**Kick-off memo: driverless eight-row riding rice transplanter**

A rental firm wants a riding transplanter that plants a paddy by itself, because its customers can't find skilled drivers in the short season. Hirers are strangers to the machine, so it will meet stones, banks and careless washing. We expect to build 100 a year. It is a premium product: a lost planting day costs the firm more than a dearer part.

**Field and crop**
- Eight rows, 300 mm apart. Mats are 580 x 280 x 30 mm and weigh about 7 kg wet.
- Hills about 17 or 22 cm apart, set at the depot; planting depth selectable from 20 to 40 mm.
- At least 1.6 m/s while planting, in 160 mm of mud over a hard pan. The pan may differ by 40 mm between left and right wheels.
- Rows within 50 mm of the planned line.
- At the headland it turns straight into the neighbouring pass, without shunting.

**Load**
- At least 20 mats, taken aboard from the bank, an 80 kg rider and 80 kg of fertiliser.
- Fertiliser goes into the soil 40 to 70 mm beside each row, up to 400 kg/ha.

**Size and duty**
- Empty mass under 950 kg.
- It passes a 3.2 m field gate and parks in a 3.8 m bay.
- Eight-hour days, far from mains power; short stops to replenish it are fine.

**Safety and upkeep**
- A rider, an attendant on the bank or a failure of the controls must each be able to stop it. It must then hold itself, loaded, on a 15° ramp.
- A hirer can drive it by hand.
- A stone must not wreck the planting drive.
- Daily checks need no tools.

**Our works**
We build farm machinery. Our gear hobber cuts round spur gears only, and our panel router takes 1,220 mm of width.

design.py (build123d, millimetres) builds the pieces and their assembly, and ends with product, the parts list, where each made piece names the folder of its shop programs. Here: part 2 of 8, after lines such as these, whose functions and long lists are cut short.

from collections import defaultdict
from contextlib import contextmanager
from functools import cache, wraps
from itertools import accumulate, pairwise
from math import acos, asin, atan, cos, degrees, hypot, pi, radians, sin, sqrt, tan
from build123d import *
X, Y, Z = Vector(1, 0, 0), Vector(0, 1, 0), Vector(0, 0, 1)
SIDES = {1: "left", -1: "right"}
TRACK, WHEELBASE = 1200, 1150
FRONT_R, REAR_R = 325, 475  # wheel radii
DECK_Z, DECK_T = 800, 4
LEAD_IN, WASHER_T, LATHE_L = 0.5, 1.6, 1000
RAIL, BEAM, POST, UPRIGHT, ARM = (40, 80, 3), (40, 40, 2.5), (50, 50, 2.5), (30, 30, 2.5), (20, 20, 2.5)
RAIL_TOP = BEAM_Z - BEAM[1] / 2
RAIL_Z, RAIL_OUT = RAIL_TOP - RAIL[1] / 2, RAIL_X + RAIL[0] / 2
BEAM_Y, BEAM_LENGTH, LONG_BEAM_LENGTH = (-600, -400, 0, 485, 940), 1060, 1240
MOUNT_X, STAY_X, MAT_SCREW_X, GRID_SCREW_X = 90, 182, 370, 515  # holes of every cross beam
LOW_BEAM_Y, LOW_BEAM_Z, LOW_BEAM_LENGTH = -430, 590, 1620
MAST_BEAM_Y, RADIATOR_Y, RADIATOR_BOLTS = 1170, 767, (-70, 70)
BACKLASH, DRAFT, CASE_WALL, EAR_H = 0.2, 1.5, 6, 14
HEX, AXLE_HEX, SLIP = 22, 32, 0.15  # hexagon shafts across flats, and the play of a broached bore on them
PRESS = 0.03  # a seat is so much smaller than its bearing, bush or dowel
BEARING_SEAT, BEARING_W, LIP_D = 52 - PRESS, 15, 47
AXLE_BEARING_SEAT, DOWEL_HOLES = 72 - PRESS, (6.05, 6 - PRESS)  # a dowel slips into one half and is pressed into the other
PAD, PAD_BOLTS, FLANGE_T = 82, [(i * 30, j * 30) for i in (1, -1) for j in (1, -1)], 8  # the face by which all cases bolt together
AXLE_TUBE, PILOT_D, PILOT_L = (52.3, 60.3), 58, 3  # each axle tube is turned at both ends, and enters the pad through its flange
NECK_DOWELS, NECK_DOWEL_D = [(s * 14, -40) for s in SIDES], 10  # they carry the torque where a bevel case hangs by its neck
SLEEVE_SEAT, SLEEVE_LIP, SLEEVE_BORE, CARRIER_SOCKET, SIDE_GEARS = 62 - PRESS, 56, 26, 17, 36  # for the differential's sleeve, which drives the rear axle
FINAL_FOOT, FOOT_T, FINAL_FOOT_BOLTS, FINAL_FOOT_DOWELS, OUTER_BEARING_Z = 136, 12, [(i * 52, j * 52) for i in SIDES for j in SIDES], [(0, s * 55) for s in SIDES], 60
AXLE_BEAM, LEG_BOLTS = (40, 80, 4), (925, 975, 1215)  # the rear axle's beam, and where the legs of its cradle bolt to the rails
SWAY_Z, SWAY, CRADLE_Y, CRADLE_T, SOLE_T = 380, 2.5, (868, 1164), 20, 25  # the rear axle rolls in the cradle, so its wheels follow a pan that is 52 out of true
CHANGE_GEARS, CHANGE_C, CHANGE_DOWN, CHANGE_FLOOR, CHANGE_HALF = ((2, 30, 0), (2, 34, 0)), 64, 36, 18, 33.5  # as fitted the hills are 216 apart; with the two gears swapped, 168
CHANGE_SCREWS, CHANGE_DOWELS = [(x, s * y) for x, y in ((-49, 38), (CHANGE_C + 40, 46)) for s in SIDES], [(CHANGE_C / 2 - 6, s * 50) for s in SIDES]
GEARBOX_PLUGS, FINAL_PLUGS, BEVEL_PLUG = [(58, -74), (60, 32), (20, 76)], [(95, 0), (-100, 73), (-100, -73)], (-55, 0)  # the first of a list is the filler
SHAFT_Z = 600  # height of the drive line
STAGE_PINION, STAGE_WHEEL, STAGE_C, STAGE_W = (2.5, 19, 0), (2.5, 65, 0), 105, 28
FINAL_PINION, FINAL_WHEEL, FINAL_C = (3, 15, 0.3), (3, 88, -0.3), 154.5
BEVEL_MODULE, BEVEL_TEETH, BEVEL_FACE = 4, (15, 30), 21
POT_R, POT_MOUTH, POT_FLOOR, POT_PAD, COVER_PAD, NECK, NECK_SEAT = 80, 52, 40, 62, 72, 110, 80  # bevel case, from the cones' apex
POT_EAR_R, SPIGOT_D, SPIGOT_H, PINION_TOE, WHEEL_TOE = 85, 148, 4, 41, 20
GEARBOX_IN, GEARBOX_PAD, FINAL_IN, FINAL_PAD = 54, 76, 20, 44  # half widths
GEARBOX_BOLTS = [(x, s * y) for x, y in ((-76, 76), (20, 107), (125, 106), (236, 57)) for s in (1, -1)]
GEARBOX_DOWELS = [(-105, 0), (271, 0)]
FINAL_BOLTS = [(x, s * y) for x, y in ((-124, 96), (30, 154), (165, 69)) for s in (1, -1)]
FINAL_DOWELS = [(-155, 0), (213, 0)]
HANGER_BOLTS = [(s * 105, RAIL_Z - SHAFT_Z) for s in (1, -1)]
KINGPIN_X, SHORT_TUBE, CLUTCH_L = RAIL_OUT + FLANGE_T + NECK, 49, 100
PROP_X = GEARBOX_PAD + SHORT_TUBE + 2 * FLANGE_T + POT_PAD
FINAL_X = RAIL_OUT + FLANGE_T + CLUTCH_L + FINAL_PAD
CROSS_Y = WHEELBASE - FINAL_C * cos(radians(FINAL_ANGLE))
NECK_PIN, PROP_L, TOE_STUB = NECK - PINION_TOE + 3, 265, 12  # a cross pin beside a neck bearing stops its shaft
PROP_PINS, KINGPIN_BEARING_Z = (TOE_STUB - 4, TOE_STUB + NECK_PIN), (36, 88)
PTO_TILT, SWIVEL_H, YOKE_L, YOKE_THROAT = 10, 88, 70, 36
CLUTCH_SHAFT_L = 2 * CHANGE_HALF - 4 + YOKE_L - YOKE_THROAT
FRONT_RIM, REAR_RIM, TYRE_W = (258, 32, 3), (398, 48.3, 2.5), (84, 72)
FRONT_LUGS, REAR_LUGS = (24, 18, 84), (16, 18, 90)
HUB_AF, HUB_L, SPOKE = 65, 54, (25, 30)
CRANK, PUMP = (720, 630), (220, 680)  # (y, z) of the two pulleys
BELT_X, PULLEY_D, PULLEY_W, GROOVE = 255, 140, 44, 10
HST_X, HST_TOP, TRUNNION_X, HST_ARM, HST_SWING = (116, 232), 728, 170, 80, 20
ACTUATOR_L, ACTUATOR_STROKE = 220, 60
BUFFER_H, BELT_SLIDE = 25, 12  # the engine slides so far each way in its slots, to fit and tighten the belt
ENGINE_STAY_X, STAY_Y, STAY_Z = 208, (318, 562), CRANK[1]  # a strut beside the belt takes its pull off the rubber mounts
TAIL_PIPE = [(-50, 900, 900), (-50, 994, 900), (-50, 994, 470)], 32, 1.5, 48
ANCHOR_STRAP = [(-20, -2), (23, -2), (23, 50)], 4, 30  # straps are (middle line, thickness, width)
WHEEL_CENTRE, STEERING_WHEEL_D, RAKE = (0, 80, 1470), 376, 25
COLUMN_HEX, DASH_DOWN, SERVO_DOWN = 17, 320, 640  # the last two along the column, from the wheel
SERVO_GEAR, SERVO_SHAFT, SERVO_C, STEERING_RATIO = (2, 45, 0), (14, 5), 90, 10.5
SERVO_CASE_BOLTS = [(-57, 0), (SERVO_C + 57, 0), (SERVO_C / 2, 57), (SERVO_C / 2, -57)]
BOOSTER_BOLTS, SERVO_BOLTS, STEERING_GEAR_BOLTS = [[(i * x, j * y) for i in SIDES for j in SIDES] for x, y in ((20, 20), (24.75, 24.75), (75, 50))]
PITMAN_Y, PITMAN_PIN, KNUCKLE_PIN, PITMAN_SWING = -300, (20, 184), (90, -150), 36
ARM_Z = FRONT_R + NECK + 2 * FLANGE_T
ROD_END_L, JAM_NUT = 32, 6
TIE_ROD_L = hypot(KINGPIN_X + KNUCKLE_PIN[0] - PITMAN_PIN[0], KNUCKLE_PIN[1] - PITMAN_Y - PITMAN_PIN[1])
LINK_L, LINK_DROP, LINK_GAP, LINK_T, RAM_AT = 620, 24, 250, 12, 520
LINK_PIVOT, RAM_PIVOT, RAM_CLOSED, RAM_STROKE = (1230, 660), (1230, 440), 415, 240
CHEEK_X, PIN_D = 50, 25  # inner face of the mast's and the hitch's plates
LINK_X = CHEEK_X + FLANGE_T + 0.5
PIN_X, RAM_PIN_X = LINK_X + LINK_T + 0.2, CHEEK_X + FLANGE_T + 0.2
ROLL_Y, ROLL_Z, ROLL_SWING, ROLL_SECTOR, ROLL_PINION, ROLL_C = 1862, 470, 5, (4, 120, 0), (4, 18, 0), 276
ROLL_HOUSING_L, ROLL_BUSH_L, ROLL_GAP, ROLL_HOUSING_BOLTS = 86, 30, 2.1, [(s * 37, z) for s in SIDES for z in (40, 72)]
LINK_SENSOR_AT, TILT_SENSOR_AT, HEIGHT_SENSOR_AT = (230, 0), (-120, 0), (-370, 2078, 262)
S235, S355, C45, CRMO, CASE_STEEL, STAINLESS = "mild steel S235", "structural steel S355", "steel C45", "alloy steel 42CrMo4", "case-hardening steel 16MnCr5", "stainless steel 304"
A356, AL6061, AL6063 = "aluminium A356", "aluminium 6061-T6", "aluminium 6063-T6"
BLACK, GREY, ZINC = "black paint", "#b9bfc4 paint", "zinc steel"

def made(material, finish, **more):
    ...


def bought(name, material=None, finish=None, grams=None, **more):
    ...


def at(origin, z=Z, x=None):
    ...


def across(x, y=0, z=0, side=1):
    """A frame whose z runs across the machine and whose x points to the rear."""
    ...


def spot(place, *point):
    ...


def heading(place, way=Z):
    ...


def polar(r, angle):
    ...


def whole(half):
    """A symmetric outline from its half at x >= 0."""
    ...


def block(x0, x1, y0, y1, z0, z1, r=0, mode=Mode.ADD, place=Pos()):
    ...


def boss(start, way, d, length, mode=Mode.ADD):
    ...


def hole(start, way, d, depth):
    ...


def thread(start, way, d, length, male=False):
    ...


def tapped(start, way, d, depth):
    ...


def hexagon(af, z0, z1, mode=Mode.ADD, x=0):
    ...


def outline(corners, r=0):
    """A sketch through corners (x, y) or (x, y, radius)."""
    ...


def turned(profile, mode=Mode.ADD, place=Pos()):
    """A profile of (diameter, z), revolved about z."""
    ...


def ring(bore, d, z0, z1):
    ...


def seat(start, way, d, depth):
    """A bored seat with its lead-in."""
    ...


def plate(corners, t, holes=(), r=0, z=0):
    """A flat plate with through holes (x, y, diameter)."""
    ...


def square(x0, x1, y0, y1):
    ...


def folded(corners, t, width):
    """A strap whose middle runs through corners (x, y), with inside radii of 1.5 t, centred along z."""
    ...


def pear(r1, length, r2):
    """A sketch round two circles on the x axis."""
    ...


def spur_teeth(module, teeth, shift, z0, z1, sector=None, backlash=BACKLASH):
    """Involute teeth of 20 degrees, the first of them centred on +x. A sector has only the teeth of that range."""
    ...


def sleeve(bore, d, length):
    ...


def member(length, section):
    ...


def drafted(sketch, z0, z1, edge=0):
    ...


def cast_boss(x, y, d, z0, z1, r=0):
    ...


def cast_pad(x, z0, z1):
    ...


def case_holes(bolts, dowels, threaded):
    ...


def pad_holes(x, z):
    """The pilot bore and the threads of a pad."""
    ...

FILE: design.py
def bevel_case(bearing_seat, lip):
    with BuildPart() as p:
        add(bevel_case_body())
        add(bevel_case_room(), mode=Mode.SUBTRACT)
        seat((0, 0, 0), Z, SPIGOT_D, SPIGOT_H + 1)
        hole((0, 0, POT_MOUTH + POT_FLOOR), Z, bearing_seat, BEARING_W)
        hole((0, 0, POT_MOUTH), Z, lip, POT_PAD)
        pad_holes(0, POT_MOUTH + POT_PAD)
        tapped((*BEVEL_PLUG, POT_CROWN), -Z, 12, POT_CROWN - POT_MOUTH - POT_FLOOR)
        seat((NECK, 0, POT_MOUTH), -X, BEARING_SEAT, NECK - NECK_SEAT)
        hole((NECK, 0, POT_MOUTH), -X, LIP_D, 50)
        for u, v in PAD_BOLTS:
            tapped((NECK, u, POT_MOUTH + v), -X, 8, 16)
        for u, v in NECK_DOWELS:
            hole((NECK, u, POT_MOUTH + v), -X, NECK_DOWEL_D - PRESS, 20)
        for x, y in POT_EARS:
            tapped((x, y, 0), Z, 8, 14)
    return p.part


POT_EARS = [polar(POT_EAR_R, 45 + 90 * k) for k in range(4)]
POT_CROWN = POT_MOUTH + POT_FLOOR + 15  # the floor is so thick, as the axle's bending passes through it


def bevel_case_body(stock=0):
    with BuildPart() as p:
        floor = POT_MOUTH + POT_FLOOR + CASE_WALL
        cast_boss(0, 0, 2 * POT_R, -stock, POT_CROWN, 12)
        cast_pad(0, POT_CROWN - 1, POT_MOUTH + POT_PAD + stock)
        drafted(outline(square(50, NECK + 5, -43, 43), 5), -stock, floor - 3, 2)
        if not stock:
            split(bisect_by=Plane.YZ.offset(NECK), keep=Keep.BOTTOM)
        for x, y in POT_EARS:
            cast_boss(x, y, 22, -stock, 26)
    return p.part


def bevel_case_room(low=0):
    with BuildPart() as p:
        turned([(0, -low), (145, -low), (145, 1), (141, POT_MOUTH + POT_FLOOR - 2.5), (136, POT_MOUTH + POT_FLOOR), (0, POT_MOUTH + POT_FLOOR)])
    return p.part


@made(A356, "aluminium")
def make_bevel_case():
    return bevel_case(BEARING_SEAT, LIP_D)


@made(A356, "aluminium")
def make_take_off_case():
    return bevel_case(SLEEVE_SEAT, SLEEVE_LIP)


def cast_lid(stock):
    """The eared flange that closes a bevel case, cast thick enough for its spigot."""
    low = -stock - SPIGOT_H * bool(stock)
    cast_boss(0, 0, 2 * POT_R, low, FLANGE_T + stock)
    for x, y in POT_EARS:
        cast_boss(x, y, 22, low, FLANGE_T + stock)


def lid_features():
    turned([(0, -SPIGOT_H), (SPIGOT_D - 0.1, -SPIGOT_H), (SPIGOT_D - 0.1, 0), (0, 0)])
    for x, y in POT_EARS:
        hole((x, y, 0), Z, 9, FLANGE_T)


def bevel_cover_body(stock=0):
    with BuildPart() as p:
        cast_lid(stock)
        cast_pad(0, FLANGE_T - 1, COVER_PAD - POT_MOUTH + stock)
    return p.part


def bevel_cover(bearing_seat, lip):
    with BuildPart() as p:
        add(bevel_cover_body())
        lid_features()
        seat((0, 0, -SPIGOT_H), Z, bearing_seat, BEARING_W)
        hole((0, 0, 0), Z, lip, COVER_PAD - POT_MOUTH)
        pad_holes(0, COVER_PAD - POT_MOUTH)
    return p.part


@made(A356, "aluminium")
def make_bevel_cover():
    return bevel_cover(BEARING_SEAT, LIP_D)


@made(A356, "aluminium")
def make_take_off_cover():
    return bevel_cover(SLEEVE_SEAT, SLEEVE_LIP)


def kingpin_housing_body(stock=0):
    with BuildPart() as p:
        cast_lid(stock)
        cast_boss(0, 0, 136, FLANGE_T - 1, 18, 4)
        cast_boss(0, 0, 96, FLANGE_T - 1, SWIVEL_H + stock)
    return p.part


def kingpin_housing_room(low=0):
    with BuildPart() as p:
        boss((0, 0, -SPIGOT_H - low), Z, 54, SWIVEL_H + SPIGOT_H + 2 * low)
    return p.part


@made(A356, "aluminium")
def make_kingpin_housing():
    with BuildPart() as p:
        add(kingpin_housing_body())
        lid_features()
        seat((0, 0, SWIVEL_H), -Z, 75 - 2 * PRESS, 31)  # the bearings go in from opposite ends, so the wall between them holds the kingpin both ways
        seat((0, 0, -SPIGOT_H), Z, 68 - 2 * PRESS, 29)
        hole((0, 0, SWIVEL_H), -Z, 61, SWIVEL_H + SPIGOT_H)
    return p.part


def case_tub(shape, depth, ears, stock, edge=4):
    drafted(shape, -stock, depth + CASE_WALL, edge)
    for x, y in ears:
        cast_boss(x, y, 22, -stock, EAR_H)


def case_room(shape, depth, low):
    with BuildPart() as p:
        extrude(Pos(0, 0, -low) * shape, depth + low, dir=Z)
        chamfer(p.edges().group_by(Axis.Z)[-1], 2)
    return p.part


def gearbox_plan(wall):
    return pear(91 + wall, STAGE_C, 91 + wall) + Pos(STAGE_C, 0) * pear(91 + wall, STAGE_C, 48 + wall)


def gearbox_body(stock=0):
    with BuildPart() as p:
        case_tub(gearbox_plan(CASE_WALL + 1), GEARBOX_IN, GEARBOX_BOLTS + GEARBOX_DOWELS, stock)
        for x in (0, 2 * STAGE_C):
            cast_pad(x, GEARBOX_IN - 2, GEARBOX_PAD + stock)
        for v in (-30, 30):
            cast_boss(2 * STAGE_C + 31, v, 26, -stock, GEARBOX_IN)
        cast_boss(STAGE_C, 0, 68, GEARBOX_IN, GEARBOX_PAD + stock)
    return p.part


def gearbox_room(low=0):
    return case_room(gearbox_plan(0), GEARBOX_IN, low)


def gearbox_half(threaded):
    with BuildPart() as p:
        add(gearbox_body())
        add(gearbox_room(), mode=Mode.SUBTRACT)
        for k in range(3):
            bore, lip = (SLEEVE_SEAT, SLEEVE_LIP) if threaded and not k else (BEARING_SEAT, LIP_D)
            seat((k * STAGE_C, 0, GEARBOX_IN), Z, bore, BEARING_W)
            hole((k * STAGE_C, 0, GEARBOX_IN), Z, lip, BEARING_W + 2 if k == 1 else GEARBOX_PAD - GEARBOX_IN)
        for x in (0, 2 * STAGE_C):
            pad_holes(x, GEARBOX_PAD)
        for x, y in GEARBOX_PLUGS * threaded:
            tapped((x, y, GEARBOX_IN + CASE_WALL), -Z, 12, CASE_WALL)
        case_holes(GEARBOX_BOLTS, GEARBOX_DOWELS, threaded)
    return p.part


@made(A356, "aluminium")
def make_left_gearbox_half():
    return gearbox_half(False)


@made(A356, "aluminium")
def make_right_gearbox_half():
    return gearbox_half(True)


def final_case_body(inner, stock=0):
    with BuildPart() as p:
        case_tub(pear(148, FINAL_C, 55), FINAL_IN + 2, FINAL_BOLTS + FINAL_DOWELS, stock)
        if inner:
            drafted(outline(square(-FINAL_FOOT / 2, FINAL_FOOT / 2, -FINAL_FOOT / 2, FINAL_FOOT / 2), 16), FINAL_IN - 2, FINAL_PAD + stock)
        else:
            turned([(0, FINAL_IN), (150, FINAL_IN), (148, FINAL_IN + 10), (98, FINAL_PAD), (92, OUTER_BEARING_Z + 24 + stock), (0, OUTER_BEARING_Z + 24 + stock)])
        cast_pad(FINAL_C, FINAL_IN - 2, FINAL_PAD + stock)
    return p.part


def final_case_room(low=0):
    return case_room(pear(141, FINAL_C, 48), FINAL_IN, low)


def final_case(inner):
    with BuildPart() as p:
        add(final_case_body(inner))
        add(final_case_room(), mode=Mode.SUBTRACT)
        seat((0, 0, FINAL_IN), Z, AXLE_BEARING_SEAT, 17 + (0 if inner else OUTER_BEARING_Z - FINAL_IN))
        hole((0, 0, FINAL_IN), Z, 62, OUTER_BEARING_Z + 24)
        seat((FINAL_C, 0, FINAL_IN), Z, BEARING_SEAT, BEARING_W)
        hole((FINAL_C, 0, FINAL_IN), Z, LIP_D, FINAL_PAD - FINAL_IN if inner else BEARING_W + 2)
        if inner:
            pad_holes(FINAL_C, FINAL_PAD)
            for x, y in FINAL_FOOT_BOLTS:
                tapped((x, y, FINAL_PAD), -Z, 12, FINAL_PAD - FINAL_IN)
            for x, y in FINAL_FOOT_DOWELS:
                hole((x, y, FINAL_PAD), -Z, NECK_DOWEL_D - PRESS, 17)
        for x, y in FINAL_PLUGS * (not inner):
            tapped((x, y, FINAL_IN + 2 + CASE_WALL), -Z, 12, 2 + CASE_WALL)
        case_holes(FINAL_BOLTS, FINAL_DOWELS, inner)
    return p.part


@made(A356, "aluminium")
def make_inner_final_case():
    return final_case(True)


@made(A356, "aluminium")
def make_outer_final_case():
    return final_case(False)


# ---------------------------------------------------------------- gears and shafts
def spur_gear(gear, width, hub_d, hub, af, lightening=()):
    with BuildPart() as p:
        spur_teeth(*gear, hub, width - hub)
        boss((0, 0, 0), Z, hub_d, width)
        hexagon(af + SLIP, 0, width, Mode.SUBTRACT)
        for x, y, d in lightening:
            hole((x, y, 0), Z, d, width)
    return p.part


@made(CASE_STEEL, "blackened steel")
def make_stage_pinion():
    return spur_gear(STAGE_PINION, STAGE_W, 33, 2, HEX)


@made(CASE_STEEL, "blackened steel")
def make_stage_gear():
    return spur_gear(STAGE_WHEEL, STAGE_W, 33, 2, HEX)


@made(CASE_STEEL, "blackened steel")
def make_differential_gear():
    return spur_gear(STAGE_WHEEL, STAGE_W, 60, 2, AXLE_HEX)


@made(CASE_STEEL, "blackened steel")
def make_final_pinion():
    return spur_gear(FINAL_PINION, 2 * FINAL_IN, 33, 3, HEX)


@made(CASE_STEEL, "blackened steel")
def make_final_gear():
    return spur_gear(FINAL_WHEEL, 2 * FINAL_IN, 47, 5, AXLE_HEX, [(*polar(80, 60 * k), 50) for k in range(6)])


def bevel_gear(teeth, mate, toe, back, af=HEX):
    """A straight bevel gear with its cone's apex at the origin, and a tooth on +x."""
    m, cone = BEVEL_MODULE, atan(teeth / mate)
    distance = m * hypot(teeth, mate) / 2
    virtual, pressure, near = distance * tan(cone), radians(20), 1 - BEVEL_FACE / distance

    def heel(h):
        return distance * sin(cone) + h * cos(cone), distance * cos(cone) - h * sin(cone)

    def flank(h, k, hand, z):
        roll = acos(min(1, virtual * cos(pressure) / (virtual + h)))
        half = (pi * m / 4 - BACKLASH / 4) / virtual + tan(pressure) - pressure - tan(roll) + roll
        return (*polar(heel(h)[0] / heel(h)[1] * z, 360 * k / teeth + hand * degrees(half / cos(cone))), z)

    heights = (-1.25 * m, -0.45 * m, 0.15 * m, 0.9 * m)
    (root_r, root_z), (tip_r, tip_z) = heel(-1.6 * m), heel(1.2 * m)
    with BuildPart() as p:
        loft([Face(Wire.make_polygon([flank(h, k, hand, z) for k in range(teeth) for hand in (-1, 1) for h in heights[::-hand]])) for z in (10, 70)], ruled=True)
        turned([(0, toe), (2 * tip_r * near - 6, toe), (2 * tip_r * near, tip_z * near), (2 * tip_r, tip_z), (2 * root_r, root_z), (0, root_z)], Mode.INTERSECT)
        boss((0, 0, toe), Z, af + 11, back - toe)
        hexagon(af, toe, back, Mode.SUBTRACT)
    return p.part


BEVEL_SET = "matched bevel gear set, module 4, 15 and 30 teeth, hardened, hexagon bores 22"


@bought(BEVEL_SET, "steel", "steel", 330)
def make_bevel_pinion():
    return bevel_gear(*BEVEL_TEETH, PINION_TOE, NECK_SEAT)


@bought(BEVEL_SET, "steel", "steel", 1050)
def make_bevel_gear():
    return bevel_gear(*BEVEL_TEETH[::-1], WHEEL_TOE, POT_MOUTH - SPIGOT_H)


@bought("bevel gear, module 4, 30 teeth, hardened, matched to its 15-tooth pinion, hexagon bore 32", "steel", "steel", 980)
def make_take_off_gear():
    return bevel_gear(*BEVEL_TEETH[::-1], WHEEL_TOE, POT_MOUTH - SPIGOT_H, AXLE_HEX)


def shaft_cone(af):
    """The cone on a hexagon shaft's end, by which it finds its way into the bores: (diameter, distance from the end)."""
    return [(af - 1, 0), (af + 7, 4)]


def hex_shaft(af, length, threads=(), pins=()):
    """threads: at the far end, then at the near one. pins: the places of cross holes."""
    with BuildPart() as p:
        hexagon(af, 0, length)
        if length <= LATHE_L:
            turned([(0, 0), *shaft_cone(af), *[(d, length - z) for d, z in shaft_cone(af)[::-1]], (0, length)], Mode.INTERSECT)
        for d, z, way in zip(threads, (length, 0), (-Z, Z)):
            tapped((0, 0, z), way, d, 24)
        for z in pins:
            hole((0, -af / 2, z), Y, 5, af)
    return p.part


SLEEVE_END = PROP_X + POT_MOUTH - SPIGOT_H + BEARING_W


@made(CRMO, "blackened steel")
def make_carrier_sleeve():  # joins the last gear, the differential's carrier and the take-off for the rear axle; the right half shaft runs free inside it
    with BuildPart() as p:
        add(hex_shaft(AXLE_HEX, SLEEVE_END + CARRIER_SOCKET))
        hole((0, 0, 0), Z, SLEEVE_BORE, SLEEVE_END + CARRIER_SOCKET)
    return p.part


@made(CRMO, "blackened steel")
def make_half_shaft():
    return hex_shaft(HEX, KINGPIN_X - PINION_TOE - SIDE_GEARS - 1, pins=[NECK_PIN])


@made(CRMO, "blackened steel")
def make_long_half_shaft():
    return hex_shaft(HEX, KINGPIN_X - PINION_TOE + SIDE_GEARS - 1, pins=[NECK_PIN])


@made(CRMO, "blackened steel")
def make_input_shaft():
    return hex_shaft(HEX, 2 * (GEARBOX_PAD + 34))


@made(CRMO, "blackened steel")
def make_lay_shaft():
    return hex_shaft(HEX, 2 * (GEARBOX_IN + BEARING_W))


@made(CRMO, "blackened steel")
def make_kingpin_shaft():
    return hex_shaft(HEX, SHAFT_Z + POT_FLOOR + BEARING_W - FRONT_R - PINION_TOE, [10])


@made(CRMO, "blackened steel")
def make_front_axle_shaft():
    return hex_shaft(HEX, TRACK / 2 + HUB_L / 2 - 1 - KINGPIN_X + POT_FLOOR + BEARING_W, [10, 10])


@made(CRMO, "blackened steel")
def make_propeller_shaft():
    return hex_shaft(HEX, PROP_L, pins=PROP_PINS)


@made(CRMO, "blackened steel")
def make_rear_cross_shaft():
    return hex_shaft(HEX, 2 * (RAIL_OUT + FLANGE_T + CLUTCH_L / 2 - 2))


@made(CRMO, "blackened steel")
def make_stub_shaft():
    return hex_shaft(HEX, NECK - PINION_TOE + CLUTCH_L / 2 - 2)


@made(CRMO, "blackened steel")
def make_clutch_shaft():
    return hex_shaft(HEX, CLUTCH_SHAFT_L)


@made(CRMO, "blackened steel")
def make_feed_shaft():
    return hex_shaft(HEX, TOE_STUB + NECK - PINION_TOE + YOKE_L - YOKE_THROAT, pins=[TOE_STUB - 4])


@made(CRMO, "blackened steel")
def make_rear_axle_shaft():
    return hex_shaft(AXLE_HEX, TRACK / 2 + HUB_L / 2 - 1 - FINAL_X + FINAL_IN + 17, [10, 10])


@made(S235, "blackened steel")
def make_take_off_spacer():
    return sleeve(38, 43, POT_FLOOR + WHEEL_TOE)


@made(S235, "blackened steel")
def make_input_spacer():
    return sleeve(26, 32, 2 * GEARBOX_IN - STAGE_W)


@made(S235, "blackened steel")
def make_lay_spacer():
    return sleeve(26, 32, 2 * (GEARBOX_IN - STAGE_W))


@made(S235, "blackened steel")
def make_differential_spacer():
    return sleeve(37.2, 42, STAGE_W)


@made(S235, "blackened steel")
def make_axle_spacer():
    return sleeve(38, 46, OUTER_BEARING_Z - FINAL_IN)


@made(S355, "blackened steel")
def make_kingpin_spacer():  # stands on the neck bearing, and takes the thrust of the upper bevel gear
    return sleeve(26, 30, SHAFT_Z - POT_MOUTH + SPIGOT_H - FRONT_R - NECK)


KINGPIN_DOWELS = [(-v, u) for u, v in NECK_DOWELS]


def seal_sleeve(bore, d, length):
    with BuildPart() as p:
        turned([(bore, 0), (d - 2, 0), (d, 2), (d, length), (bore, length)])
    return p.part


@made(STAINLESS, "stainless steel")
def make_front_seal_sleeve():  # the same sleeve spaces the gear in each bevel case
    return seal_sleeve(26, 32, TRACK / 2 - HUB_L / 2 - KINGPIN_X - POT_MOUTH + SPIGOT_H - BEARING_W)


@made(STAINLESS, "stainless steel")
def make_rear_seal_sleeve():
    return seal_sleeve(38, 45, TRACK / 2 - HUB_L / 2 - FINAL_X - OUTER_BEARING_Z - 17)


@made(C45, "blackened steel")
def make_kingpin():  # hollow, for the drive shaft
    low, high = KINGPIN_BEARING_Z
    with BuildPart() as p:
        turned([(31, 0), (104, 0), (104, FLANGE_T), (50, FLANGE_T), (50, low - 1), (49, low), (45, low), (45, high - 2), (44, high - 1), (40, high - 1), (40, 107), (37.5, 107),
                (37.5, 108.85), (40, 108.85), (40, 112), (38, 113), (31, 113)])
        for x, y, d in (*[(x, y, 9) for x, y in PAD_BOLTS], *[(x, y, NECK_DOWEL_D + 0.05) for x, y in KINGPIN_DOWELS]):
            hole((x, y, 0), Z, d, FLANGE_T)
    return p.part


@bought("self-locking limited-slip differential cartridge, 700 N m, carrier socket hexagon 32, side sockets hexagon 22", "steel", "steel", 2600)
def make_differential():  # drawn running straight, with carrier and side gears as one
    with BuildPart() as p:
        turned([(0, 2), (110, 2), (110, 44), (60, 52), (33, 52), (33, GEARBOX_IN), (0, GEARBOX_IN)])
        hexagon(AXLE_HEX, 2, CARRIER_SOCKET, Mode.SUBTRACT)
        hexagon(HEX, CARRIER_SOCKET, SIDE_GEARS - 1, Mode.SUBTRACT)
        hexagon(HEX, SIDE_GEARS + 1, GEARBOX_IN, Mode.SUBTRACT)
    return p.part


def piloted_flange(bore, z=0):
    """The flange of a bought unit, with the spigot that centres it on a pad."""
    pad_flange(bore, z)
    ring(50, PILOT_D - 0.05, z - PILOT_L, z)


def pad_flange(bore, z=0):
    plate(square(-PAD / 2, PAD / 2, -PAD / 2, PAD / 2), FLANGE_T, [(0, 0, bore), *[(x, y, 9) for x, y in PAD_BOLTS]], 10, z)


@made(S355, BLACK)
def make_axle_flange():
    with BuildPart() as p:
        pad_flange(AXLE_TUBE[1] + 0.3)
    return p.part


@made(S355, ZINC)
def make_bearing_retainer():
    with BuildPart() as p:
        pad_flange(44)
    return p.part


@made(S355, BLACK)
def make_axle_hanger():
    reach = HANGER_BOLTS[0][0] + 22
    with BuildPart() as p:
        plate(whole([(48, -54), (56, 20), (reach, 90), (reach, 148)]), FLANGE_T,
              [(0, 0, 44), *[(x, y, 9) for x, y in PAD_BOLTS], *[(x, y, 13) for x, y in HANGER_BOLTS], *[(x, y, NECK_DOWEL_D + 0.05) for x, y in NECK_DOWELS]], 10)
    return p.part


def axle_spool(between, pilots):
    """A tube that runs through its flanges, and stands out of them by its pilots. With one pilot, the other end butts on a hanger."""
    (bore, d), end = AXLE_TUBE, between + 2 * FLANGE_T
    far = [(d, end), (PILOT_D - 0.05, end), (PILOT_D - 0.05, end + PILOT_L), (bore, end + PILOT_L)] if pilots > 1 else [(d, end - FLANGE_T), (bore, end - FLANGE_T)]
    with BuildPart() as p:
        turned([(bore, -PILOT_L), (PILOT_D - 0.05, -PILOT_L), (PILOT_D - 0.05, 0), (d, 0), *far])
    return p.part


@made(S235, BLACK)
def make_short_axle_tube():
    return axle_spool(SHORT_TUBE, 2)


@made(S235, BLACK)
def make_hanger_tube():
    return axle_spool(SHORT_TUBE, 1)


@made(S235, BLACK)
def make_front_axle_tube():
    return axle_spool(RAIL_OUT - GEARBOX_PAD - FLANGE_T, 1)


@made(S235, BLACK)
def make_rear_axle_tube():
    return axle_spool(2 * (PROP_X - POT_PAD - FLANGE_T), 2)


FOOT_X = FINAL_X - FINAL_PAD - FOOT_T


@made(S355, BLACK)
def make_rear_axle_beam():  # takes the wheels' loads from both final drives, so that the drive line between them carries none
    return member(2 * FOOT_X, AXLE_BEAM)


@made(S355, BLACK)
def make_axle_foot():  # it shuts the final drive's bore
    with BuildPart() as p:
        plate(square(-FINAL_FOOT / 2, FINAL_FOOT / 2, -FINAL_FOOT / 2, FINAL_FOOT / 2), FOOT_T, [*[(x, y, 13) for x, y in FINAL_FOOT_BOLTS], *[(x, y, NECK_DOWEL_D + 0.05) for x, y in FINAL_FOOT_DOWELS]], 16)
        hole((0, 0, FOOT_T), -Z, 22, 4.5)
    return p.part


SWAY_PINS = [at((0, y, SWAY_Z), Y * s, X * -s) for y, s in zip(CRADLE_Y, SIDES)]
SOLE_BOLTS = [tuple(spot(pin, x, 0, z + ROLL_GAP))[:2] for pin in SWAY_PINS for x, z in ROLL_HOUSING_BOLTS]


@made(S355, BLACK)
def make_axle_leg():  # a fork round the drive line and the beam, which meets its floor at the end of the roll
    front, rear, top, fork, low = LEG_BOLTS[0] - 20, LEG_BOLTS[-1] + 22, RAIL_TOP - 8, (CROSS_Y - 57, WHEELBASE + 26), SWAY_Z - 25
    floor = SWAY_Z + (REAR_R - AXLE_BEAM[1] / 2 - SWAY_Z) / cos(radians(SWAY)) - (RAIL_OUT + FLANGE_T) * tan(radians(SWAY))
    with BuildPart() as p:
        plate([(front, top), (front, 530, 60), (CRADLE_Y[0] - 28, floor), (CRADLE_Y[0] - 28, low), (rear, low, 45), (rear, top), (fork[1], top), (fork[1], floor, 5), (fork[0], floor, 90), (fork[0], top)],
              FLANGE_T, [(y, RAIL_Z, 13) for y in LEG_BOLTS], 10)
    return p.part


@made(S355, BLACK)
def make_cradle_bar():
    with BuildPart() as p:
        plate(whole([(50, -55, 200), (RAIL_OUT, -18), (RAIL_OUT, 30), (50, 42, 200)]), CRADLE_T, [(0, 0, 38.4)], z=-CRADLE_T)
    return p.part


@made(S355, BLACK)
def make_axle_sole():  # joins the beam to both roll housings, which take the wheels' torque
    with BuildPart() as p:
        plate(whole([(CHEEK_X, CRADLE_Y[0] + 4), (80, CRADLE_Y[1] - 50, 60), (80, CRADLE_Y[1] - 2)]), SOLE_T, r=8)
        for x, y in SOLE_BOLTS:
            tapped((x, y, SOLE_T), -Z, 8, SOLE_T)
    return p.part


CLUTCH = "housed spring-engaged tooth clutch 300 N m, released by 12 V 36 W, flanged, with clamp hubs"


@bought(CLUTCH, "steel", "dark grey paint", 2600)
def make_clutch_housing():
    with BuildPart() as p:
        piloted_flange(44)
        turned([(44, FLANGE_T), (60, FLANGE_T), (60, 46), (106, 46), (106, CLUTCH_L), (PILOT_D, CLUTCH_L), (PILOT_D, CLUTCH_L - 4), (44, CLUTCH_L - 4), (44, 80), (70, 80), (70, 50), (44, 50)])
        for angle in range(45, 405, 18):
            if angle % 90 in (9, 45, 81):
                tapped((*polar(hypot(*PAD_BOLTS[0]), angle), CLUTCH_L), -Z, 8, 14)
    return p.part


@bought(CLUTCH, "steel", "steel", 1200)
def make_clutch_rotor():  # drawn engaged
    with BuildPart() as p:
        turned([(0, 1), (43.9, 1), (43.9, 50.1), (69.9, 50.1), (69.9, 79.9), (43.9, 79.9), (43.9, CLUTCH_L - 1), (0, CLUTCH_L - 1)])
        hexagon(HEX, 0, CLUTCH_L / 2 - 2, Mode.SUBTRACT)
        hexagon(HEX, CLUTCH_L / 2 + 2, CLUTCH_L, Mode.SUBTRACT)
    return p.part


def change_case_plan():
    return outline(square(-60, CHANGE_C + 60, -57, 57), 30)


def change_case_room():
    with BuildSketch() as room:
        with Locations((0, 0), (CHANGE_C, 0)):
            Circle(51)
    return room.sketch


@made(AL6061, "aluminium")
def make_change_gear_case():  # two of them, face to face, are packed with grease
    with BuildPart() as p:
        extrude(change_case_plan(), CHANGE_HALF)
        extrude(Pos(0, 0, CHANGE_FLOOR) * change_case_room(), CHANGE_HALF, mode=Mode.SUBTRACT)
        for x, floor in ((0, 0), (CHANGE_C, 2)):
            seat((x, 0, CHANGE_FLOOR), -Z, BEARING_SEAT, BEARING_W)
            hole((x, 0, floor), Z, LIP_D, CHANGE_FLOOR)
        for x, y in PAD_BOLTS:
            hole((x, y, 0), Z, 9, CHANGE_FLOOR)
        for x, y in CHANGE_SCREWS:
            hole((x, y, 0), Z, 6.6, CHANGE_HALF)
            hole((x, y, 0), Z, 11, 11)
            tapped((CHANGE_C - x, y, CHANGE_HALF), -Z, 6, 15)
        for x, y in CHANGE_DOWELS:
            for u, d in zip((CHANGE_C - x, x), DOWEL_HOLES):
                hole((u, y, CHANGE_HALF), -Z, d, 10)
    return p.part


@made(C45, "blackened steel")
def make_small_change_gear():
    return spur_gear(CHANGE_GEARS[0], 2 * (CHANGE_HALF - CHANGE_FLOOR) - 0.2, 32, 7, HEX)


@made(C45, "blackened steel")
def make_large_change_gear():
    return spur_gear(CHANGE_GEARS[1], 2 * (CHANGE_HALF - CHANGE_FLOOR) - 0.2, 32, 7, HEX)


BRAKE = "spring-applied wet disc brake 60 N m, released by 12 V 30 W or by its hand lever"


@bought(BRAKE, "steel", "dark grey paint", 3200)
def make_brake_housing():
    with BuildPart() as p:
        piloted_flange(44)
        block(-6, 6, 0, 125, 88, 96)  # hand release, for towing
        turned([(44, FLANGE_T), (60, FLANGE_T), (60, 40), (130, 40), (130, 85), (120, 90), (0, 90), (0, 60), (110, 60), (110, 50), (44, 50)])
    return p.part


@bought(BRAKE, "steel", "steel", 800)
def make_brake_disc():
    with BuildPart() as p:
        turned([(0, 1), (43.9, 1), (43.9, 50.1), (108, 50.1), (108, 59.9), (0, 59.9)])
        hexagon(HEX, 0, 34, Mode.SUBTRACT)
    return p.part


# ---------------------------------------------------------------- wheels
def rim(radius, d, wall):
    with BuildPart() as p:
        Torus(radius, d / 2)
        Torus(radius, d / 2 - wall, mode=Mode.SUBTRACT)
    return p.part


def tyre(rim_tube, tread, width, lugs):
    """Rubber vulcanised round the rim tube, which stays bare where the spokes meet it, with wedge flanks, a running rib and lugs."""
    (radius, d, _), (count, thick, wide) = rim_tube, lugs
    with BuildPart() as p:
        with BuildSketch(Plane.XZ) as section:
            add(outline([(radius + out, z) for z, out in whole([(width / 2, -d / 2), (width / 2, width / 6), (8, width / 2 + 4)])]))
            add(outline([(radius, -12), (tread, -8), (tread, 8), (radius, 12)]))
            add(outline(square(0, radius - d / 8, -width, width)), mode=Mode.SUBTRACT)
        revolve(section.sketch, Axis.Z)
        lug = Plane.XZ * outline([(radius + 8, -d / 2), (radius + 30, -wide / 2), (tread - 12, -wide / 2), (tread - 2, -12), (tread - 2, 12), (tread - 12, wide / 2), (radius + 30, wide / 2), (radius + 8, d / 2)])
        extrude([(Rot(0, 0, 360 * (k + 0.5) / count) * lug).face() for k in range(count)], thick / 2, both=True)
        Torus(radius, d / 2, mode=Mode.SUBTRACT)
    return p.part


@made(S235, "dark grey paint")
def make_front_rim():
    return rim(*FRONT_RIM)


@made(S235, "dark grey paint")
def make_rear_rim():
    return rim(*REAR_RIM)


@made("rubber NR", "black rubber")
def make_front_tyre():
    return tyre(FRONT_RIM, FRONT_R, TYRE_W[0], FRONT_LUGS)

@made("rubber NR", "black rubber")
def make_rear_tyre():
    return tyre(REAR_RIM, REAR_R, TYRE_W[1], REAR_LUGS)


def spoke_reach(radius):
    """From the hub's flat to the middle of the rim tube."""
    return round(sqrt(radius**2 - (SPOKE[1] / 2) ** 2) - HUB_AF / 2 - 0.1, 1)


def spoke(radius, d, _):
    """Its outer end is coped to the rim tube."""
    centre = spoke_reach(radius)
    with BuildPart() as p:
        ring(*SPOKE, 0, round(centre - sqrt(d**2 - (SPOKE[1] - 2) ** 2) / 2))
        hole((0, -d, centre), Y, d, 2 * d)
    return p.part


@made(S355, "dark grey paint")
def make_front_spoke():
    return spoke(*FRONT_RIM)


@made(S355, "dark grey paint")
def make_rear_spoke():
    return spoke(*REAR_RIM)


def hub(af):
    with BuildPart() as p:
        hexagon(HUB_AF, -HUB_L / 2, HUB_L / 2)
        hexagon(af + SLIP, -HUB_L / 2, HUB_L / 2, Mode.SUBTRACT)
    return p.part


@made(S235, "dark grey paint")
def make_front_hub():
    return hub(HEX)


@made(S235, "dark grey paint")
def make_rear_hub():
    return hub(AXLE_HEX)


# ---------------------------------------------------------------- engine and HST
ENGINE = "three-cylinder water-cooled diesel engine 900 cc, 16 kW at 3200 rpm, with starter, 60 A alternator, electronic governor on CAN, stop solenoid, fuel pump and filter, slotted bearers, and shielded silencer with pipe clamp"
ENGINE_FEET = [(s * MOUNT_X, y - CRANK[0]) for s in SIDES for y in BEAM_Y[3:]]
FOOT_Z = DECK_Z - DECK_T + BUFFER_H - CRANK[1]


def stay_lug(frame, y, way):
    """The lug for an end of the engine stay, on a unit that stands in frame."""
    block(ENGINE_STAY_X - 18, ENGINE_STAY_X, y - 14 * way, y + 34 * way, STAY_Z - 14, STAY_Z + 14, place=frame.inverse())
    tapped(tuple(spot(frame.inverse(), ENGINE_STAY_X, y, STAY_Z)), heading(frame.inverse(), -X), 8, 18)


@bought("adjustable torque strut M12 with lock nuts and two rubber-bushed eyes, 230 to 260 between centres, 5 kN", "steel", ZINC, 380)
def make_engine_stay():  # screwed out, it tightens the belt
    length = STAY_Y[1] - STAY_Y[0]
    with BuildPart() as p:
        boss((0, 0, 8), X, 12, length)
        boss((50, 0, 8), X, 19, length - 100)
        for x in (0, length):
            boss((x, 0, 0), Z, 30, 16)
            hole((x, 0, 0), Z, 8.2, 16)
    return p.part


@bought(ENGINE, "cast iron", "dark grey paint", 78000)
def make_engine():
    with BuildPart() as p:
        block(-160, 185, -115, 115, -70, 90, 18)  # crankcase
        block(-130, 150, -85, 85, -160, -40, 18)  # sump
        block(-145, 165, -75, 75, 60, 275, 10)  # cylinders and head
        block(-130, 140, -55, 55, 250, 345, 20)  # rocker cover
        boss((180, 0, 0), X, 270, 52)  # flywheel housing
        boss((-150, -125, 125), X, 110, 130)  # alternator
        boss((40, -135, 40), X, 80, 150)  # starter
        boss((-130, 122, 270), X, 105, 260)  # silencer
        boss((-120, -120, 275), X, 100, 230)  # air cleaner
        block(-10, 70, -125, -70, 130, 195, 6)  # injection pump with the governor's actuator
        boss((50, 0, 340), Z, 36, 20)  # oil filler
        boss((-60, 20, 340), Z, 44, 22)  # coolant cap
        boss((85, -66, 270), Z, 8, 85)  # dipstick
        stay_lug(Pos(0, *CRANK), STAY_Y[1], 1)
        for x, y in ENGINE_FEET:
            block(x - 25, x + 25, y / 4, y * 1.12, FOOT_Z, FOOT_Z + 8)
            window(outline(square(x - 4.5, x + 4.5, y - BELT_SLIDE - 4.5, y + BELT_SLIDE + 4.5), 4), Pos(0, 0, FOOT_Z), 8)
        outlet = Vector(TAIL_PIPE[0][0]) - Vector(0, *CRANK)
        boss(outlet - Y * 20, Y, 40, 38)
        hole(outlet, Y, TAIL_PIPE[1], 18)
        hole((100, 0, 0), X, 25.1, 140)
        hole((190, 0, 0), X, 241, 30.2)
    return p.part


def keyed_shaft(d, key, z0, z1, key_from):
    boss((0, 0, z0), Z, d, z1 - z0)
    block(0, d / 2 + key * 0.375, -key / 2, key / 2, key_from, z1)


def keyway_depth(d, key):
    return d / 2 + key * 0.375 + 0.3


def keyed_bore(d, key, z0, z1):
    hole((0, 0, z0), Z, d, z1 - z0)
    block(0, keyway_depth(d, key), -key / 2, key / 2, z0, z1, mode=Mode.SUBTRACT)


@bought(ENGINE, "steel", "steel", 14000)
def make_crankshaft():
    with BuildPart() as p:
        keyed_shaft(25, 8, 101, BELT_X + PULLEY_W / 2, BELT_X - PULLEY_W / 2)
        boss((0, 0, 190.1), Z, 240, 30)
    return p.part


@bought("rubber buffer 40 x 25, tapped M8 at the top, M8 stud below", "rubber", "black rubber", 60)
def make_engine_mount():
    with BuildPart() as p:
        turned([(0, -13), (8, -13), (8, 0), (40, 0), (40, BUFFER_H), (0, BUFFER_H)])
        thread((0, 0, 0), -Z, 8, 13, male=True)
        tapped((0, 0, BUFFER_H), -Z, 8, 11)
    return p.part


@made(STAINLESS, "stainless steel")
def make_tail_pipe():
    return tube_piece(TAIL_PIPE)


HST = "hydrostatic transmission 21 cc, piston pump and motor, 60 N m at 2600 rpm, with oil reservoir, filter, cooler ports, charge pump, 130 bar implement pump, and bypass valve held shut by 12 V 18 W"


@bought(HST, "aluminium", "aluminium", 13500)
def make_hst_case():
    with BuildPart() as p:
        piloted_flange(30.1, GEARBOX_PAD)
        boss((78, -25, 150), X, 36, 50)  # solenoid of the bypass valve
        stay_lug(across(0, 2 * STAGE_C, SHAFT_Z), STAY_Y[0], -1)
        boss((0, 0, GEARBOX_PAD + FLANGE_T), Z, 60, 40)
        block(-65, 80, -55, HST_TOP - SHAFT_Z, *HST_X, 12)
        pump = (PUMP[0] - 2 * STAGE_C, PUMP[1] - SHAFT_Z)
        for (x, y), d, z0, z1 in (((0, 0), 30.1, GEARBOX_PAD, 200), (pump, 25.1, 140, HST_X[1])):
            hole((x, y, z0), Z, d, z1 - z0)
            hole((x, y, 150), Z, 56, 40.2)
        hole((pump[0], HST_TOP - SHAFT_Z, TRUNNION_X), -Y, 15.1, 10)
        hole((pump[0], HST_TOP - SHAFT_Z - 9.9, TRUNNION_X), -Y, 24.2, 5.2)
    return p.part


@bought(HST, "steel", "steel", 1200)
def make_hst_motor_shaft():
    with BuildPart() as p:
        boss((0, 0, GEARBOX_PAD + 1), Z, 30, 120)
        boss((0, 0, 150.1), Z, 55, 40)
        hexagon(HEX, GEARBOX_PAD, GEARBOX_PAD + 34, Mode.SUBTRACT)
    return p.part


@bought(HST, "steel", "steel", 1200)
def make_hst_pump_shaft():
    with BuildPart() as p:
        keyed_shaft(25, 8, 141, BELT_X + PULLEY_W / 2, BELT_X - PULLEY_W / 2)
        boss((0, 0, 150.1), Z, 55, 40)
    return p.part


@bought(HST, "steel", "steel", 40)
def make_hst_trunnion():
    with BuildPart() as p:
        turned([(0, -15), (24, -15), (24, -10), (15, -10), (15, 4), (0, 4)])
        hexagon(12, 4, 10)
        tapped((0, 0, 10), -Z, 6, 14)
    return p.part


@made(S235, ZINC)
def make_hst_lever():
    with BuildPart() as p:
        extrude(pear(16, HST_ARM, 10), 6)
        hexagon(12.1, 0, 6, Mode.SUBTRACT)
        tapped((HST_ARM, 0, 6), -Z, 6, 6)
    return p.part


@bought("large washer ISO 7093 M6, 6.4 x 18 x 1.6", "steel", ZINC, 3)
def make_washer_m6():
    return sleeve(6.4, 18, WASHER_T)


@made(S235, BLACK)
def make_actuator_anchor():
    with BuildPart() as p:
        folded(*ANCHOR_STRAP)
        tapped((0, 0, 0), -Y, 6, 5)
    return p.part


ACTUATOR = "electric linear actuator 12 V, 150 N, 12 mm/s, stroke 60, self-locking, with end switches and position sensor"


@bought(ACTUATOR, "aluminium", "aluminium", 850)
def make_actuator_body():
    with BuildPart() as p:
        block(-9, 30, -8, 8, 0.1, 19.9)
        boss((26, 0, 10), X, 32, 150)
        boss((26, 32, 10), X, 36, 95)
        hole((0, 0, 0), Z, 8.05, 20)
        hole((100, 0, 10), X, 16.1, 80)
        hole((60, 0, 10), X, 24.1, 20 + ACTUATOR_STROKE)
    return p.part


@bought(ACTUATOR, "stainless steel", "stainless steel", 200)
def make_actuator_rod():
    with BuildPart() as p:
        boss((90, 0, 10), X, 24, 20)
        boss((90, 0, 10), X, 16, ACTUATOR_L - 90)
        boss((ACTUATOR_L, 0, 0.1), Z, 18, 19.8)
        hole((ACTUATOR_L, 0, 0), Z, 8.05, 20)
    return p.part


def vee(z, deep):
    """One B-section groove or rib, as (diameter, z)."""
    return [(PULLEY_D, z - 8.5), (PULLEY_D - 2 * deep, z - 8.5 + deep * tan(radians(18))), (PULLEY_D - 2 * deep, z + 8.5 - deep * tan(radians(18))), (PULLEY_D, z + 8.5)]


@bought("V-belt pulley 2 x B, 140 outside, with keyed taper clamp bush 25", "cast iron", "blackened steel", 2900)
def make_pulley():
    with BuildPart() as p:
        turned([(0, -PULLEY_W / 2), (PULLEY_D, -PULLEY_W / 2), *vee(-GROOVE, 15), *vee(GROOVE, 15), (PULLEY_D, PULLEY_W / 2), (0, PULLEY_W / 2)])
        keyed_bore(25, 8, -PULLEY_W / 2, PULLEY_W / 2)
    return p.part


@bought("banded V-belt 2 x BX, inside length 1375", "rubber", "black rubber", 620)
def make_drive_belt():
    span = hypot(CRANK[0] - PUMP[0], CRANK[1] - PUMP[1])
    section = [*vee(-GROOVE, 11), *vee(GROOVE, 11), (PULLEY_D + 6, GROOVE + 8.5), (PULLEY_D + 6, -GROOVE - 8.5)]
    with BuildPart() as p:
        for place in (Pos(), Pos(span, 0) * Rot(0, 0, 180)):
            face = place * (Plane.YZ * outline([(d / 2, z) for d, z in section]))
            revolve(face, Axis(place.position, Z), 180)
            extrude(face, span, dir=heading(place, X))
    return p.part


@bought("radiator 270 x 300 with 3 kW oil cooler, shroud and 12 V 80 W fan", "aluminium", "black paint", 8500)
def make_radiator():
    with BuildPart() as p:
        block(4, 50, -135, 135, -135, 165, 6)
        block(4, 70, -135, 135, -205, -120, 6)  # oil cooler, in the same shroud
        boss((50, 0, 15), X, 260, 40)
        boss((90, 0, 15), X, 90, 35)
        block(-36, 10, -90, 90, 0, 4)
        for y in RADIATOR_BOLTS:
            hole((-20, y, 0), Z, 9, 4)
    return p.part


# ---------------------------------------------------------------- steering
COLUMN = at(WHEEL_CENTRE, Vector(0, *polar(1, 90 - RAKE)), X)
SERVO_CASE = COLUMN * Pos(0, 0, -SERVO_DOWN)
STEERING_BOX = Pos(0, PITMAN_Y, LOW_BEAM_Z + POST[1] / 2 + FLANGE_T)
STEERING_GEAR = "steering gearbox 10.5:1 with hydraulic torque booster, 600 N m, clamp socket for hexagon 17"


@bought(STEERING_GEAR, "cast iron", "dark grey paint", 10500)
def make_steering_gear():
    top = STEERING_BOX.inverse() * SERVO_CASE
    down = heading(top, -Z)
    with BuildPart() as p:
        plate(square(-92, 92, -70, 70), 12, [(x, y, 9) for x, y in STEERING_GEAR_BOLTS], 14)
        turned([(0, -160), (60, -160), (70, -110), (120, -102), (130, -96), (130, 41), (112, 50), (0, 50)])
        boss(top.position, down, 76, 270)
        boss(spot(top, 0, 0, -70), down, 96, 90)
        hole(top.position, down, 30.1, 358)
        hole(spot(top, 0, 0, -39.9), down, 44.2, 10.2)
        hole((0, 0, -160), Z, 40.1, 80)
        hole((0, 0, -80.1), Z, 110.4, 20.2)
        for x, y in BOOSTER_BOLTS:
            tapped(tuple(spot(top, x, y, 0)), down, 5, 20)
    return p.part


@bought(STEERING_GEAR, "steel", "steel", 300)
def make_steering_input():
    with BuildPart() as p:
        turned([(0, -356), (20, -356), (20, -50), (44, -50), (44, -40), (30, -40), (30, 6), (0, 6)])
        hexagon(COLUMN_HEX, -30, 6, Mode.SUBTRACT)
    return p.part


@bought(STEERING_GEAR, "steel", "steel", 2200)
def make_steering_output():
    low = ARM_Z - STEERING_BOX.position.Z
    with BuildPart() as p:
        turned([(0, low), (40, low), (40, -80), (110, -80), (110, -60), (0, -60)])
        hexagon(AXLE_HEX, low - 11.5, low)
        tapped((0, 0, low - 11.5), Z, 10, 24)
    return p.part


@made(S355, BLACK)
def make_steering_gear_plate():
    with BuildPart() as p:
        plate(square(-100, 100, LOW_BEAM_Y - PITMAN_Y - 15, 85), FLANGE_T, [(0, 0, 131)], 12)
        for x, y in STEERING_GEAR_BOLTS:
            tapped((x, y, FLANGE_T), -Z, 8, FLANGE_T)
    return p.part


@made(S355, BLACK)
def make_pitman_arm():
    with BuildPart() as p:
        plate(whole([(32, -32, 20), (32, 110), (42, 130), (42, PITMAN_PIN[1] + 17)]), 12, r=12)
        hexagon(AXLE_HEX + 0.1, 0, 12, Mode.SUBTRACT)
        for s in SIDES:
            tapped((s * PITMAN_PIN[0], PITMAN_PIN[1], 12), -Z, 12, 12)
    return p.part


@made(S355, BLACK)
def make_knuckle_arm():  # a ring round the kingpin, on all four of its bolts and both dowels
    x, y = KNUCKLE_PIN
    with BuildPart() as p:
        plate([(-44, 44), (52, 44), (56, -30, 40), (x + 22, y - 6), (x - 6, y - 24), (-44, -44)], FLANGE_T,
              [(0, 0, 50.4), *[(u, v, 9) for u, v in PAD_BOLTS], *[(u, v, NECK_DOWEL_D + 0.05) for u, v in KINGPIN_DOWELS]], 12)
        tapped((x, y, FLANGE_T), -Z, 12, FLANGE_T)
    return p.part


ROD_END = "male rod end M12, sealed, bore 12, 19 kN"


@bought(ROD_END, "steel", ZINC, 70)
def make_rod_end():
    with BuildPart() as p:
        boss((0, 0, -6), Z, 32, 12)
        block(10, 22, -9, 9, -6, 6)
        boss((22, 0, 0), X, 12, 32)
        thread((22, 0, 0), X, 12, 32, male=True)
        Sphere(11.15, mode=Mode.SUBTRACT)
    return p.part


@bought(ROD_END, "bearing steel", "chrome", 26)
def make_rod_end_ball():
    with BuildPart() as p:
        Sphere(11.1)
        boss((0, 0, -12), Z, 17, 24)
        hole((0, 0, -12), Z, 12.05, 24)
    return p.part


@made(C45, ZINC)
def make_tie_rod():
    length = round(TIE_ROD_L - 2 * (ROD_END_L + JAM_NUT), 1)
    with BuildPart() as p:
        hexagon(19, 0, length)
        tapped((0, 0, 0), Z, 12, 26)
        tapped((0, 0, length), -Z, 12, 26)
    return p.part


SERVO = "servo motor 400 W, 1.27 N m, 3000 rpm, with encoder and 30:1 planetary reducer"


@bought(SERVO, "steel", "black paint", 2600)
def make_steering_servo():  # 60 square flange, 50 pilot, 14 shaft
    with BuildPart() as p:
        plate(square(-30, 30, -30, 30), 75, r=4, z=-75)
        plate(square(-29, 29, -29, 29), 105, r=9, z=-180)
        boss((0, 0, -205), Z, 50, 208)
        hole((0, 0, -20), Z, 14.1, 23)
        hole((0, 0, -35.1), Z, 40.2, 15.2)
        for x, y in SERVO_BOLTS:
            tapped((x, y, 0), -Z, 5, 20)
    return p.part


@bought(SERVO, "steel", "steel", 200)
def make_steering_servo_shaft():
    with BuildPart() as p:
        keyed_shaft(*SERVO_SHAFT, -20, 30, 6)
        boss((0, 0, -35), Z, 40, 15)
    return p.part


def servo_gear_blank():
    spur_teeth(*SERVO_GEAR, 8, 22)
    boss((0, 0, 0), Z, 30, 24)


@made(C45, "blackened steel")
def make_servo_gear():
    with BuildPart() as p:
        servo_gear_blank()
        keyed_bore(*SERVO_SHAFT, 0, 24)
    return p.part


@made(C45, "blackened steel")
def make_column_gear():  # by hand the idle servo is turned along; there is no dog clutch
    with BuildPart() as p:
        servo_gear_blank()
        hexagon(COLUMN_HEX + SLIP, 0, 24, Mode.SUBTRACT)
    return p.part


@made(S235, ZINC)
def make_servo_plate():
    with BuildPart() as p:
        extrude(pear(65, SERVO_C, 65), 6)
        for x, y, d in ((0, 0, 31), (SERVO_C, 0, 50.2), *[(x, y, 5.5) for x, y in BOOSTER_BOLTS], *[(x + SERVO_C, y, 5.5) for x, y in SERVO_BOLTS]):
            hole((x, y, 0), Z, d, 6)
        for x, y in SERVO_CASE_BOLTS:
            tapped((x, y, 6), -Z, 6, 6)
    return p.part


def servo_cover_body(stock=0):
    with BuildPart() as p:
        drafted(pear(56, SERVO_C, 56), -stock, 29 + stock)
        for x, y in SERVO_CASE_BOLTS:
            cast_boss(x, y, 16, -stock, 29 + stock)
    return p.part


def servo_cover_room(low=0):
    return case_room(pear(50.5, SERVO_C, 50.5), 24.5, low)


@made(A356, "aluminium")
def make_servo_gear_cover():
    with BuildPart() as p:
        add(servo_cover_body())
        add(servo_cover_room(), mode=Mode.SUBTRACT)
        hole((0, 0, 0), Z, 22, 29)
        for x, y in SERVO_CASE_BOLTS:
            hole((x, y, 0), Z, 6.6, 29)
        for s in SIDES:
            tapped((s * 34, 0, 29), -Z, 5, 4.5)
    return p.part


SENSOR = "hollow-shaft absolute angle sensor, multi-turn, CAN, 12 V, clamp hub"


@bought(SENSOR, "plastic", "black plastic", 90)
def make_steering_sensor():
    with BuildPart() as p:
        plate(square(-41, 41, -9, 9), 5, [(s * 34, 0, 5.5) for s in SIDES], 6)
        boss((0, 0, 0), Z, 54, 20)
        hole((0, 0, 0), Z, 26.1, 20)
        hole((0, 0, 7), Z, 40.2, 6.2)
    return p.part


@bought(SENSOR, "steel", "steel", 50)
def make_steering_sensor_hub():
    with BuildPart() as p:
        boss((0, 0, 1), Z, 26, 19)
        boss((0, 0, 7.1), Z, 40, 6)
        hexagon(COLUMN_HEX, 0, 20, Mode.SUBTRACT)
    return p.part


@made(C45, ZINC)
def make_steering_column():
    return hex_shaft(COLUMN_HEX, SERVO_DOWN + 30 - 50, [8])


@bought("three-spoke steering wheel 376, polyurethane on steel", "steel", "#303236 plastic", 1500)
def make_steering_wheel():
    radius = STEERING_WHEEL_D / 2 - 14
    with BuildPart() as p:
        Torus(radius, 14)
        turned([(0, -85), (56, -85), (92, -55, 6), (92, -28, 10), (30, -28), (30, -46), (0, -46)])
        for angle in (90, 200, 340):
            loft([Rot(0, 0, angle) * (Plane.YZ * Pos(0, z, x) * outline(square(-w, w, -h, h), h - 1)) for x, z, w, h in ((32, -50, 26, 12), (radius, 0, 15, 8))])
        hexagon(COLUMN_HEX, -85, -50, Mode.SUBTRACT)
        hole((0, 0, -50), Z, 9, 5)
    return p.part


# ---------------------------------------------------------------- lift linkage
LINK_WAY = Vector(0, *polar(1, -LINK_DROP))
HITCH, RAM_EYE = Vector(0, *LINK_PIVOT) + LINK_WAY * LINK_L, Vector(0, *LINK_PIVOT) + LINK_WAY * RAM_AT
LINK_SENSOR = at((-LINK_X - LINK_T, LINK_PIVOT[0], LINK_PIVOT[1] + LINK_GAP), -X, LINK_WAY) * Pos(LINK_SENSOR_AT)


@made(S355, BLACK)
def make_mast_plate():
    back, middle = MAST_BEAM_Y + RAIL[0] / 2 - LINK_PIVOT[0], RAIL_Z - LINK_PIVOT[1]
    with BuildPart() as p:
        plate([(-40, -250), (30, -250), (45, 0), (30, LINK_GAP + 30), (-26, LINK_GAP + 30), (-76, 125), (-76, -15)], FLANGE_T,
              [(0, z, PIN_D + 0.3) for z in (0, LINK_GAP, RAM_PIVOT[1] - LINK_PIVOT[1])], 15)
        window(outline(square(back - RAIL[0], back, middle - RAIL[1] / 2 - 0.2, middle + RAIL[1] / 2 + 0.2)))
    return p.part


@made(S355, BLACK)
def make_lift_link():
    with BuildPart() as p:
        plate([(-24, -24), (RAM_AT, -32), (LINK_L + 24, -24), (LINK_L + 24, 24), (RAM_AT, 32), (-24, 24)], LINK_T, [(x, 0, PIN_D + 0.3) for x in (0, RAM_AT, LINK_L)], 22)
        ear_threads(LINK_SENSOR_AT, 64, LINK_T, LINK_T)
    return p.part


@made(S235, BLACK)
def make_link_brace():
    return sleeve(28, 34, 2 * LINK_X)


@made(S235, BLACK)
def make_hitch_plate():
    with BuildPart() as p:
        plate([(-28, -28), (40, -28), (62, 20), (62, 205), (20, LINK_GAP + 24), (-28, LINK_GAP + 24)], FLANGE_T, [(0, z, PIN_D + 0.3) for z in (0, LINK_GAP)], 15)
    return p.part


@made(S235, BLACK)
def make_roll_housing():
    with BuildPart() as p:
        block(-CHEEK_X, CHEEK_X, -30, 30, 0, ROLL_HOUSING_L)
        seat((0, 0, ROLL_HOUSING_L), -Z, 44 - PRESS, ROLL_HOUSING_L)
        tapped((0, -30, ROLL_HOUSING_L / 2), Y, 6, 9)
        for x, z in ROLL_HOUSING_BOLTS:
            hole((x, -30, z), Y, 9, 60)
    return p.part


@bought("flanged bronze bush 40 x 44 x 30, flange 60 x 2, with grease grooves", "bronze", "bronze", 95)
def make_roll_bush():
    with BuildPart() as p:
        turned([(40.08, 2 - ROLL_BUSH_L), (44, 2 - ROLL_BUSH_L), (44, 0), (60, 0), (60, 1.9), (40.08, 1.9)])
    return p.part


@made(S235, BLACK)
def make_roll_lug():
    with BuildPart() as p:
        reach = ROLL_C - CHEEK_X - FLANGE_T
        plate([(-50, -48, 20), (reach, -48), (reach, 70), (-50, 48, 20)], 5, [(0, 0, 24), *[(x, y, 6.6) for x, y in WORM_BOLTS]])
    return p.part


def grooved_pin(half):
    end = [(PIN_D, 0), (23.9, 0), (23.9, 1.3), (PIN_D, 1.3), (PIN_D, 4), (PIN_D - 2, 5), (0, 5)]  # groove to DIN 471
    with BuildPart() as p:
        turned([(d, s * (half + z)) for s in (-1, 1) for d, z in end[::s]])
    return p.part


@made(CRMO, ZINC)
def make_link_pin():
    return grooved_pin(PIN_X)


@made(CRMO, ZINC)
def make_ram_pin():
    return grooved_pin(RAM_PIN_X)


@made(S235, ZINC)
def make_ram_spacer():
    return sleeve(26, 32, CHEEK_X - 13)


@made(S235, ZINC)
def make_eye_spacer():
    return sleeve(26, 32, LINK_X - 13)


RAM = "welded lift cylinder, bore 40, rod 25, stroke 240, eye ends for 25 mm pins, 180 bar"


def ram_eye(x):
    boss((x, 0, -12.5), Z, 45, 25)
    hole((x, 0, -13), Z, PIN_D + 0.2, 26)


@bought(RAM, "steel", "black paint", 2950)
def make_lift_cylinder():
    with BuildPart() as p:
        boss((24, 0, 0), X, 50, RAM_CLOSED - 60)
        block(0, 24, -16, 16, -12.5, 12.5)
        boss((46, 0, 0), -Y, 21, 35)
        ram_eye(0)
        hole((42, 0, 0), X, 40, RAM_STROKE + 32)
        hole((42, 0, 0), X, 25.1, RAM_CLOSED)
    return p.part


@bought(RAM, "steel", "chrome", 1800)
def make_lift_cylinder_rod():
    with BuildPart() as p:
        boss((42, 0, 0), X, 39.9, 32)
        boss((42, 0, 0), X, 24.9, RAM_CLOSED - 57)
        ram_eye(RAM_CLOSED)
    return p.part


@bought("proportional lift valve 12 V 24 W, with lock valve", "steel", "dark grey paint", 1800)
def make_lift_valve():
    with BuildPart() as p:
        block(-18, 18, -85, 85, 0, 4)
        block(-18, 18, -30, 30, 0, 62, 3)
        boss((0, -58, 36), Y, 34, 116)
        for y in RADIATOR_BOLTS:
            hole((0, y, 0), Z, 9, 4)
    return p.part


# ---------------------------------------------------------------- planter shaft
CARDAN = "guarded telescopic cardan shaft, 250 N m, clamp yokes for hexagon 22; one 550 long, and one 420 to 490 with a 60 N m safety clutch"


def yoke():
    """A fork round the origin, with its pin along x and its hub toward -z."""
    for x in (-30, 20.1):
        extrude(Plane.YZ.offset(x) * outline(whole([(6, -YOKE_THROAT), (6, -22), (11, -4), (11, 11, 10)])), 9.9)
    block(-30, 30, -6, 6, -YOKE_THROAT - 8, 3 - YOKE_THROAT)
    hole((-30, 0, 0), X, 14.06, 60)


def joint_guard(hub, d, reach):
    """The plastic bell over a joint, and its half of the guard tube. It idles on the shaft's hub, but is drawn as one with it."""
    turned([(84, 8), (88, 8), (88, -40), (d, -62), (d, -reach), (d - 4, -reach), (d - 4, -64), (hub, -64), (hub, -60), (d - 4, -60), (84, -39)])
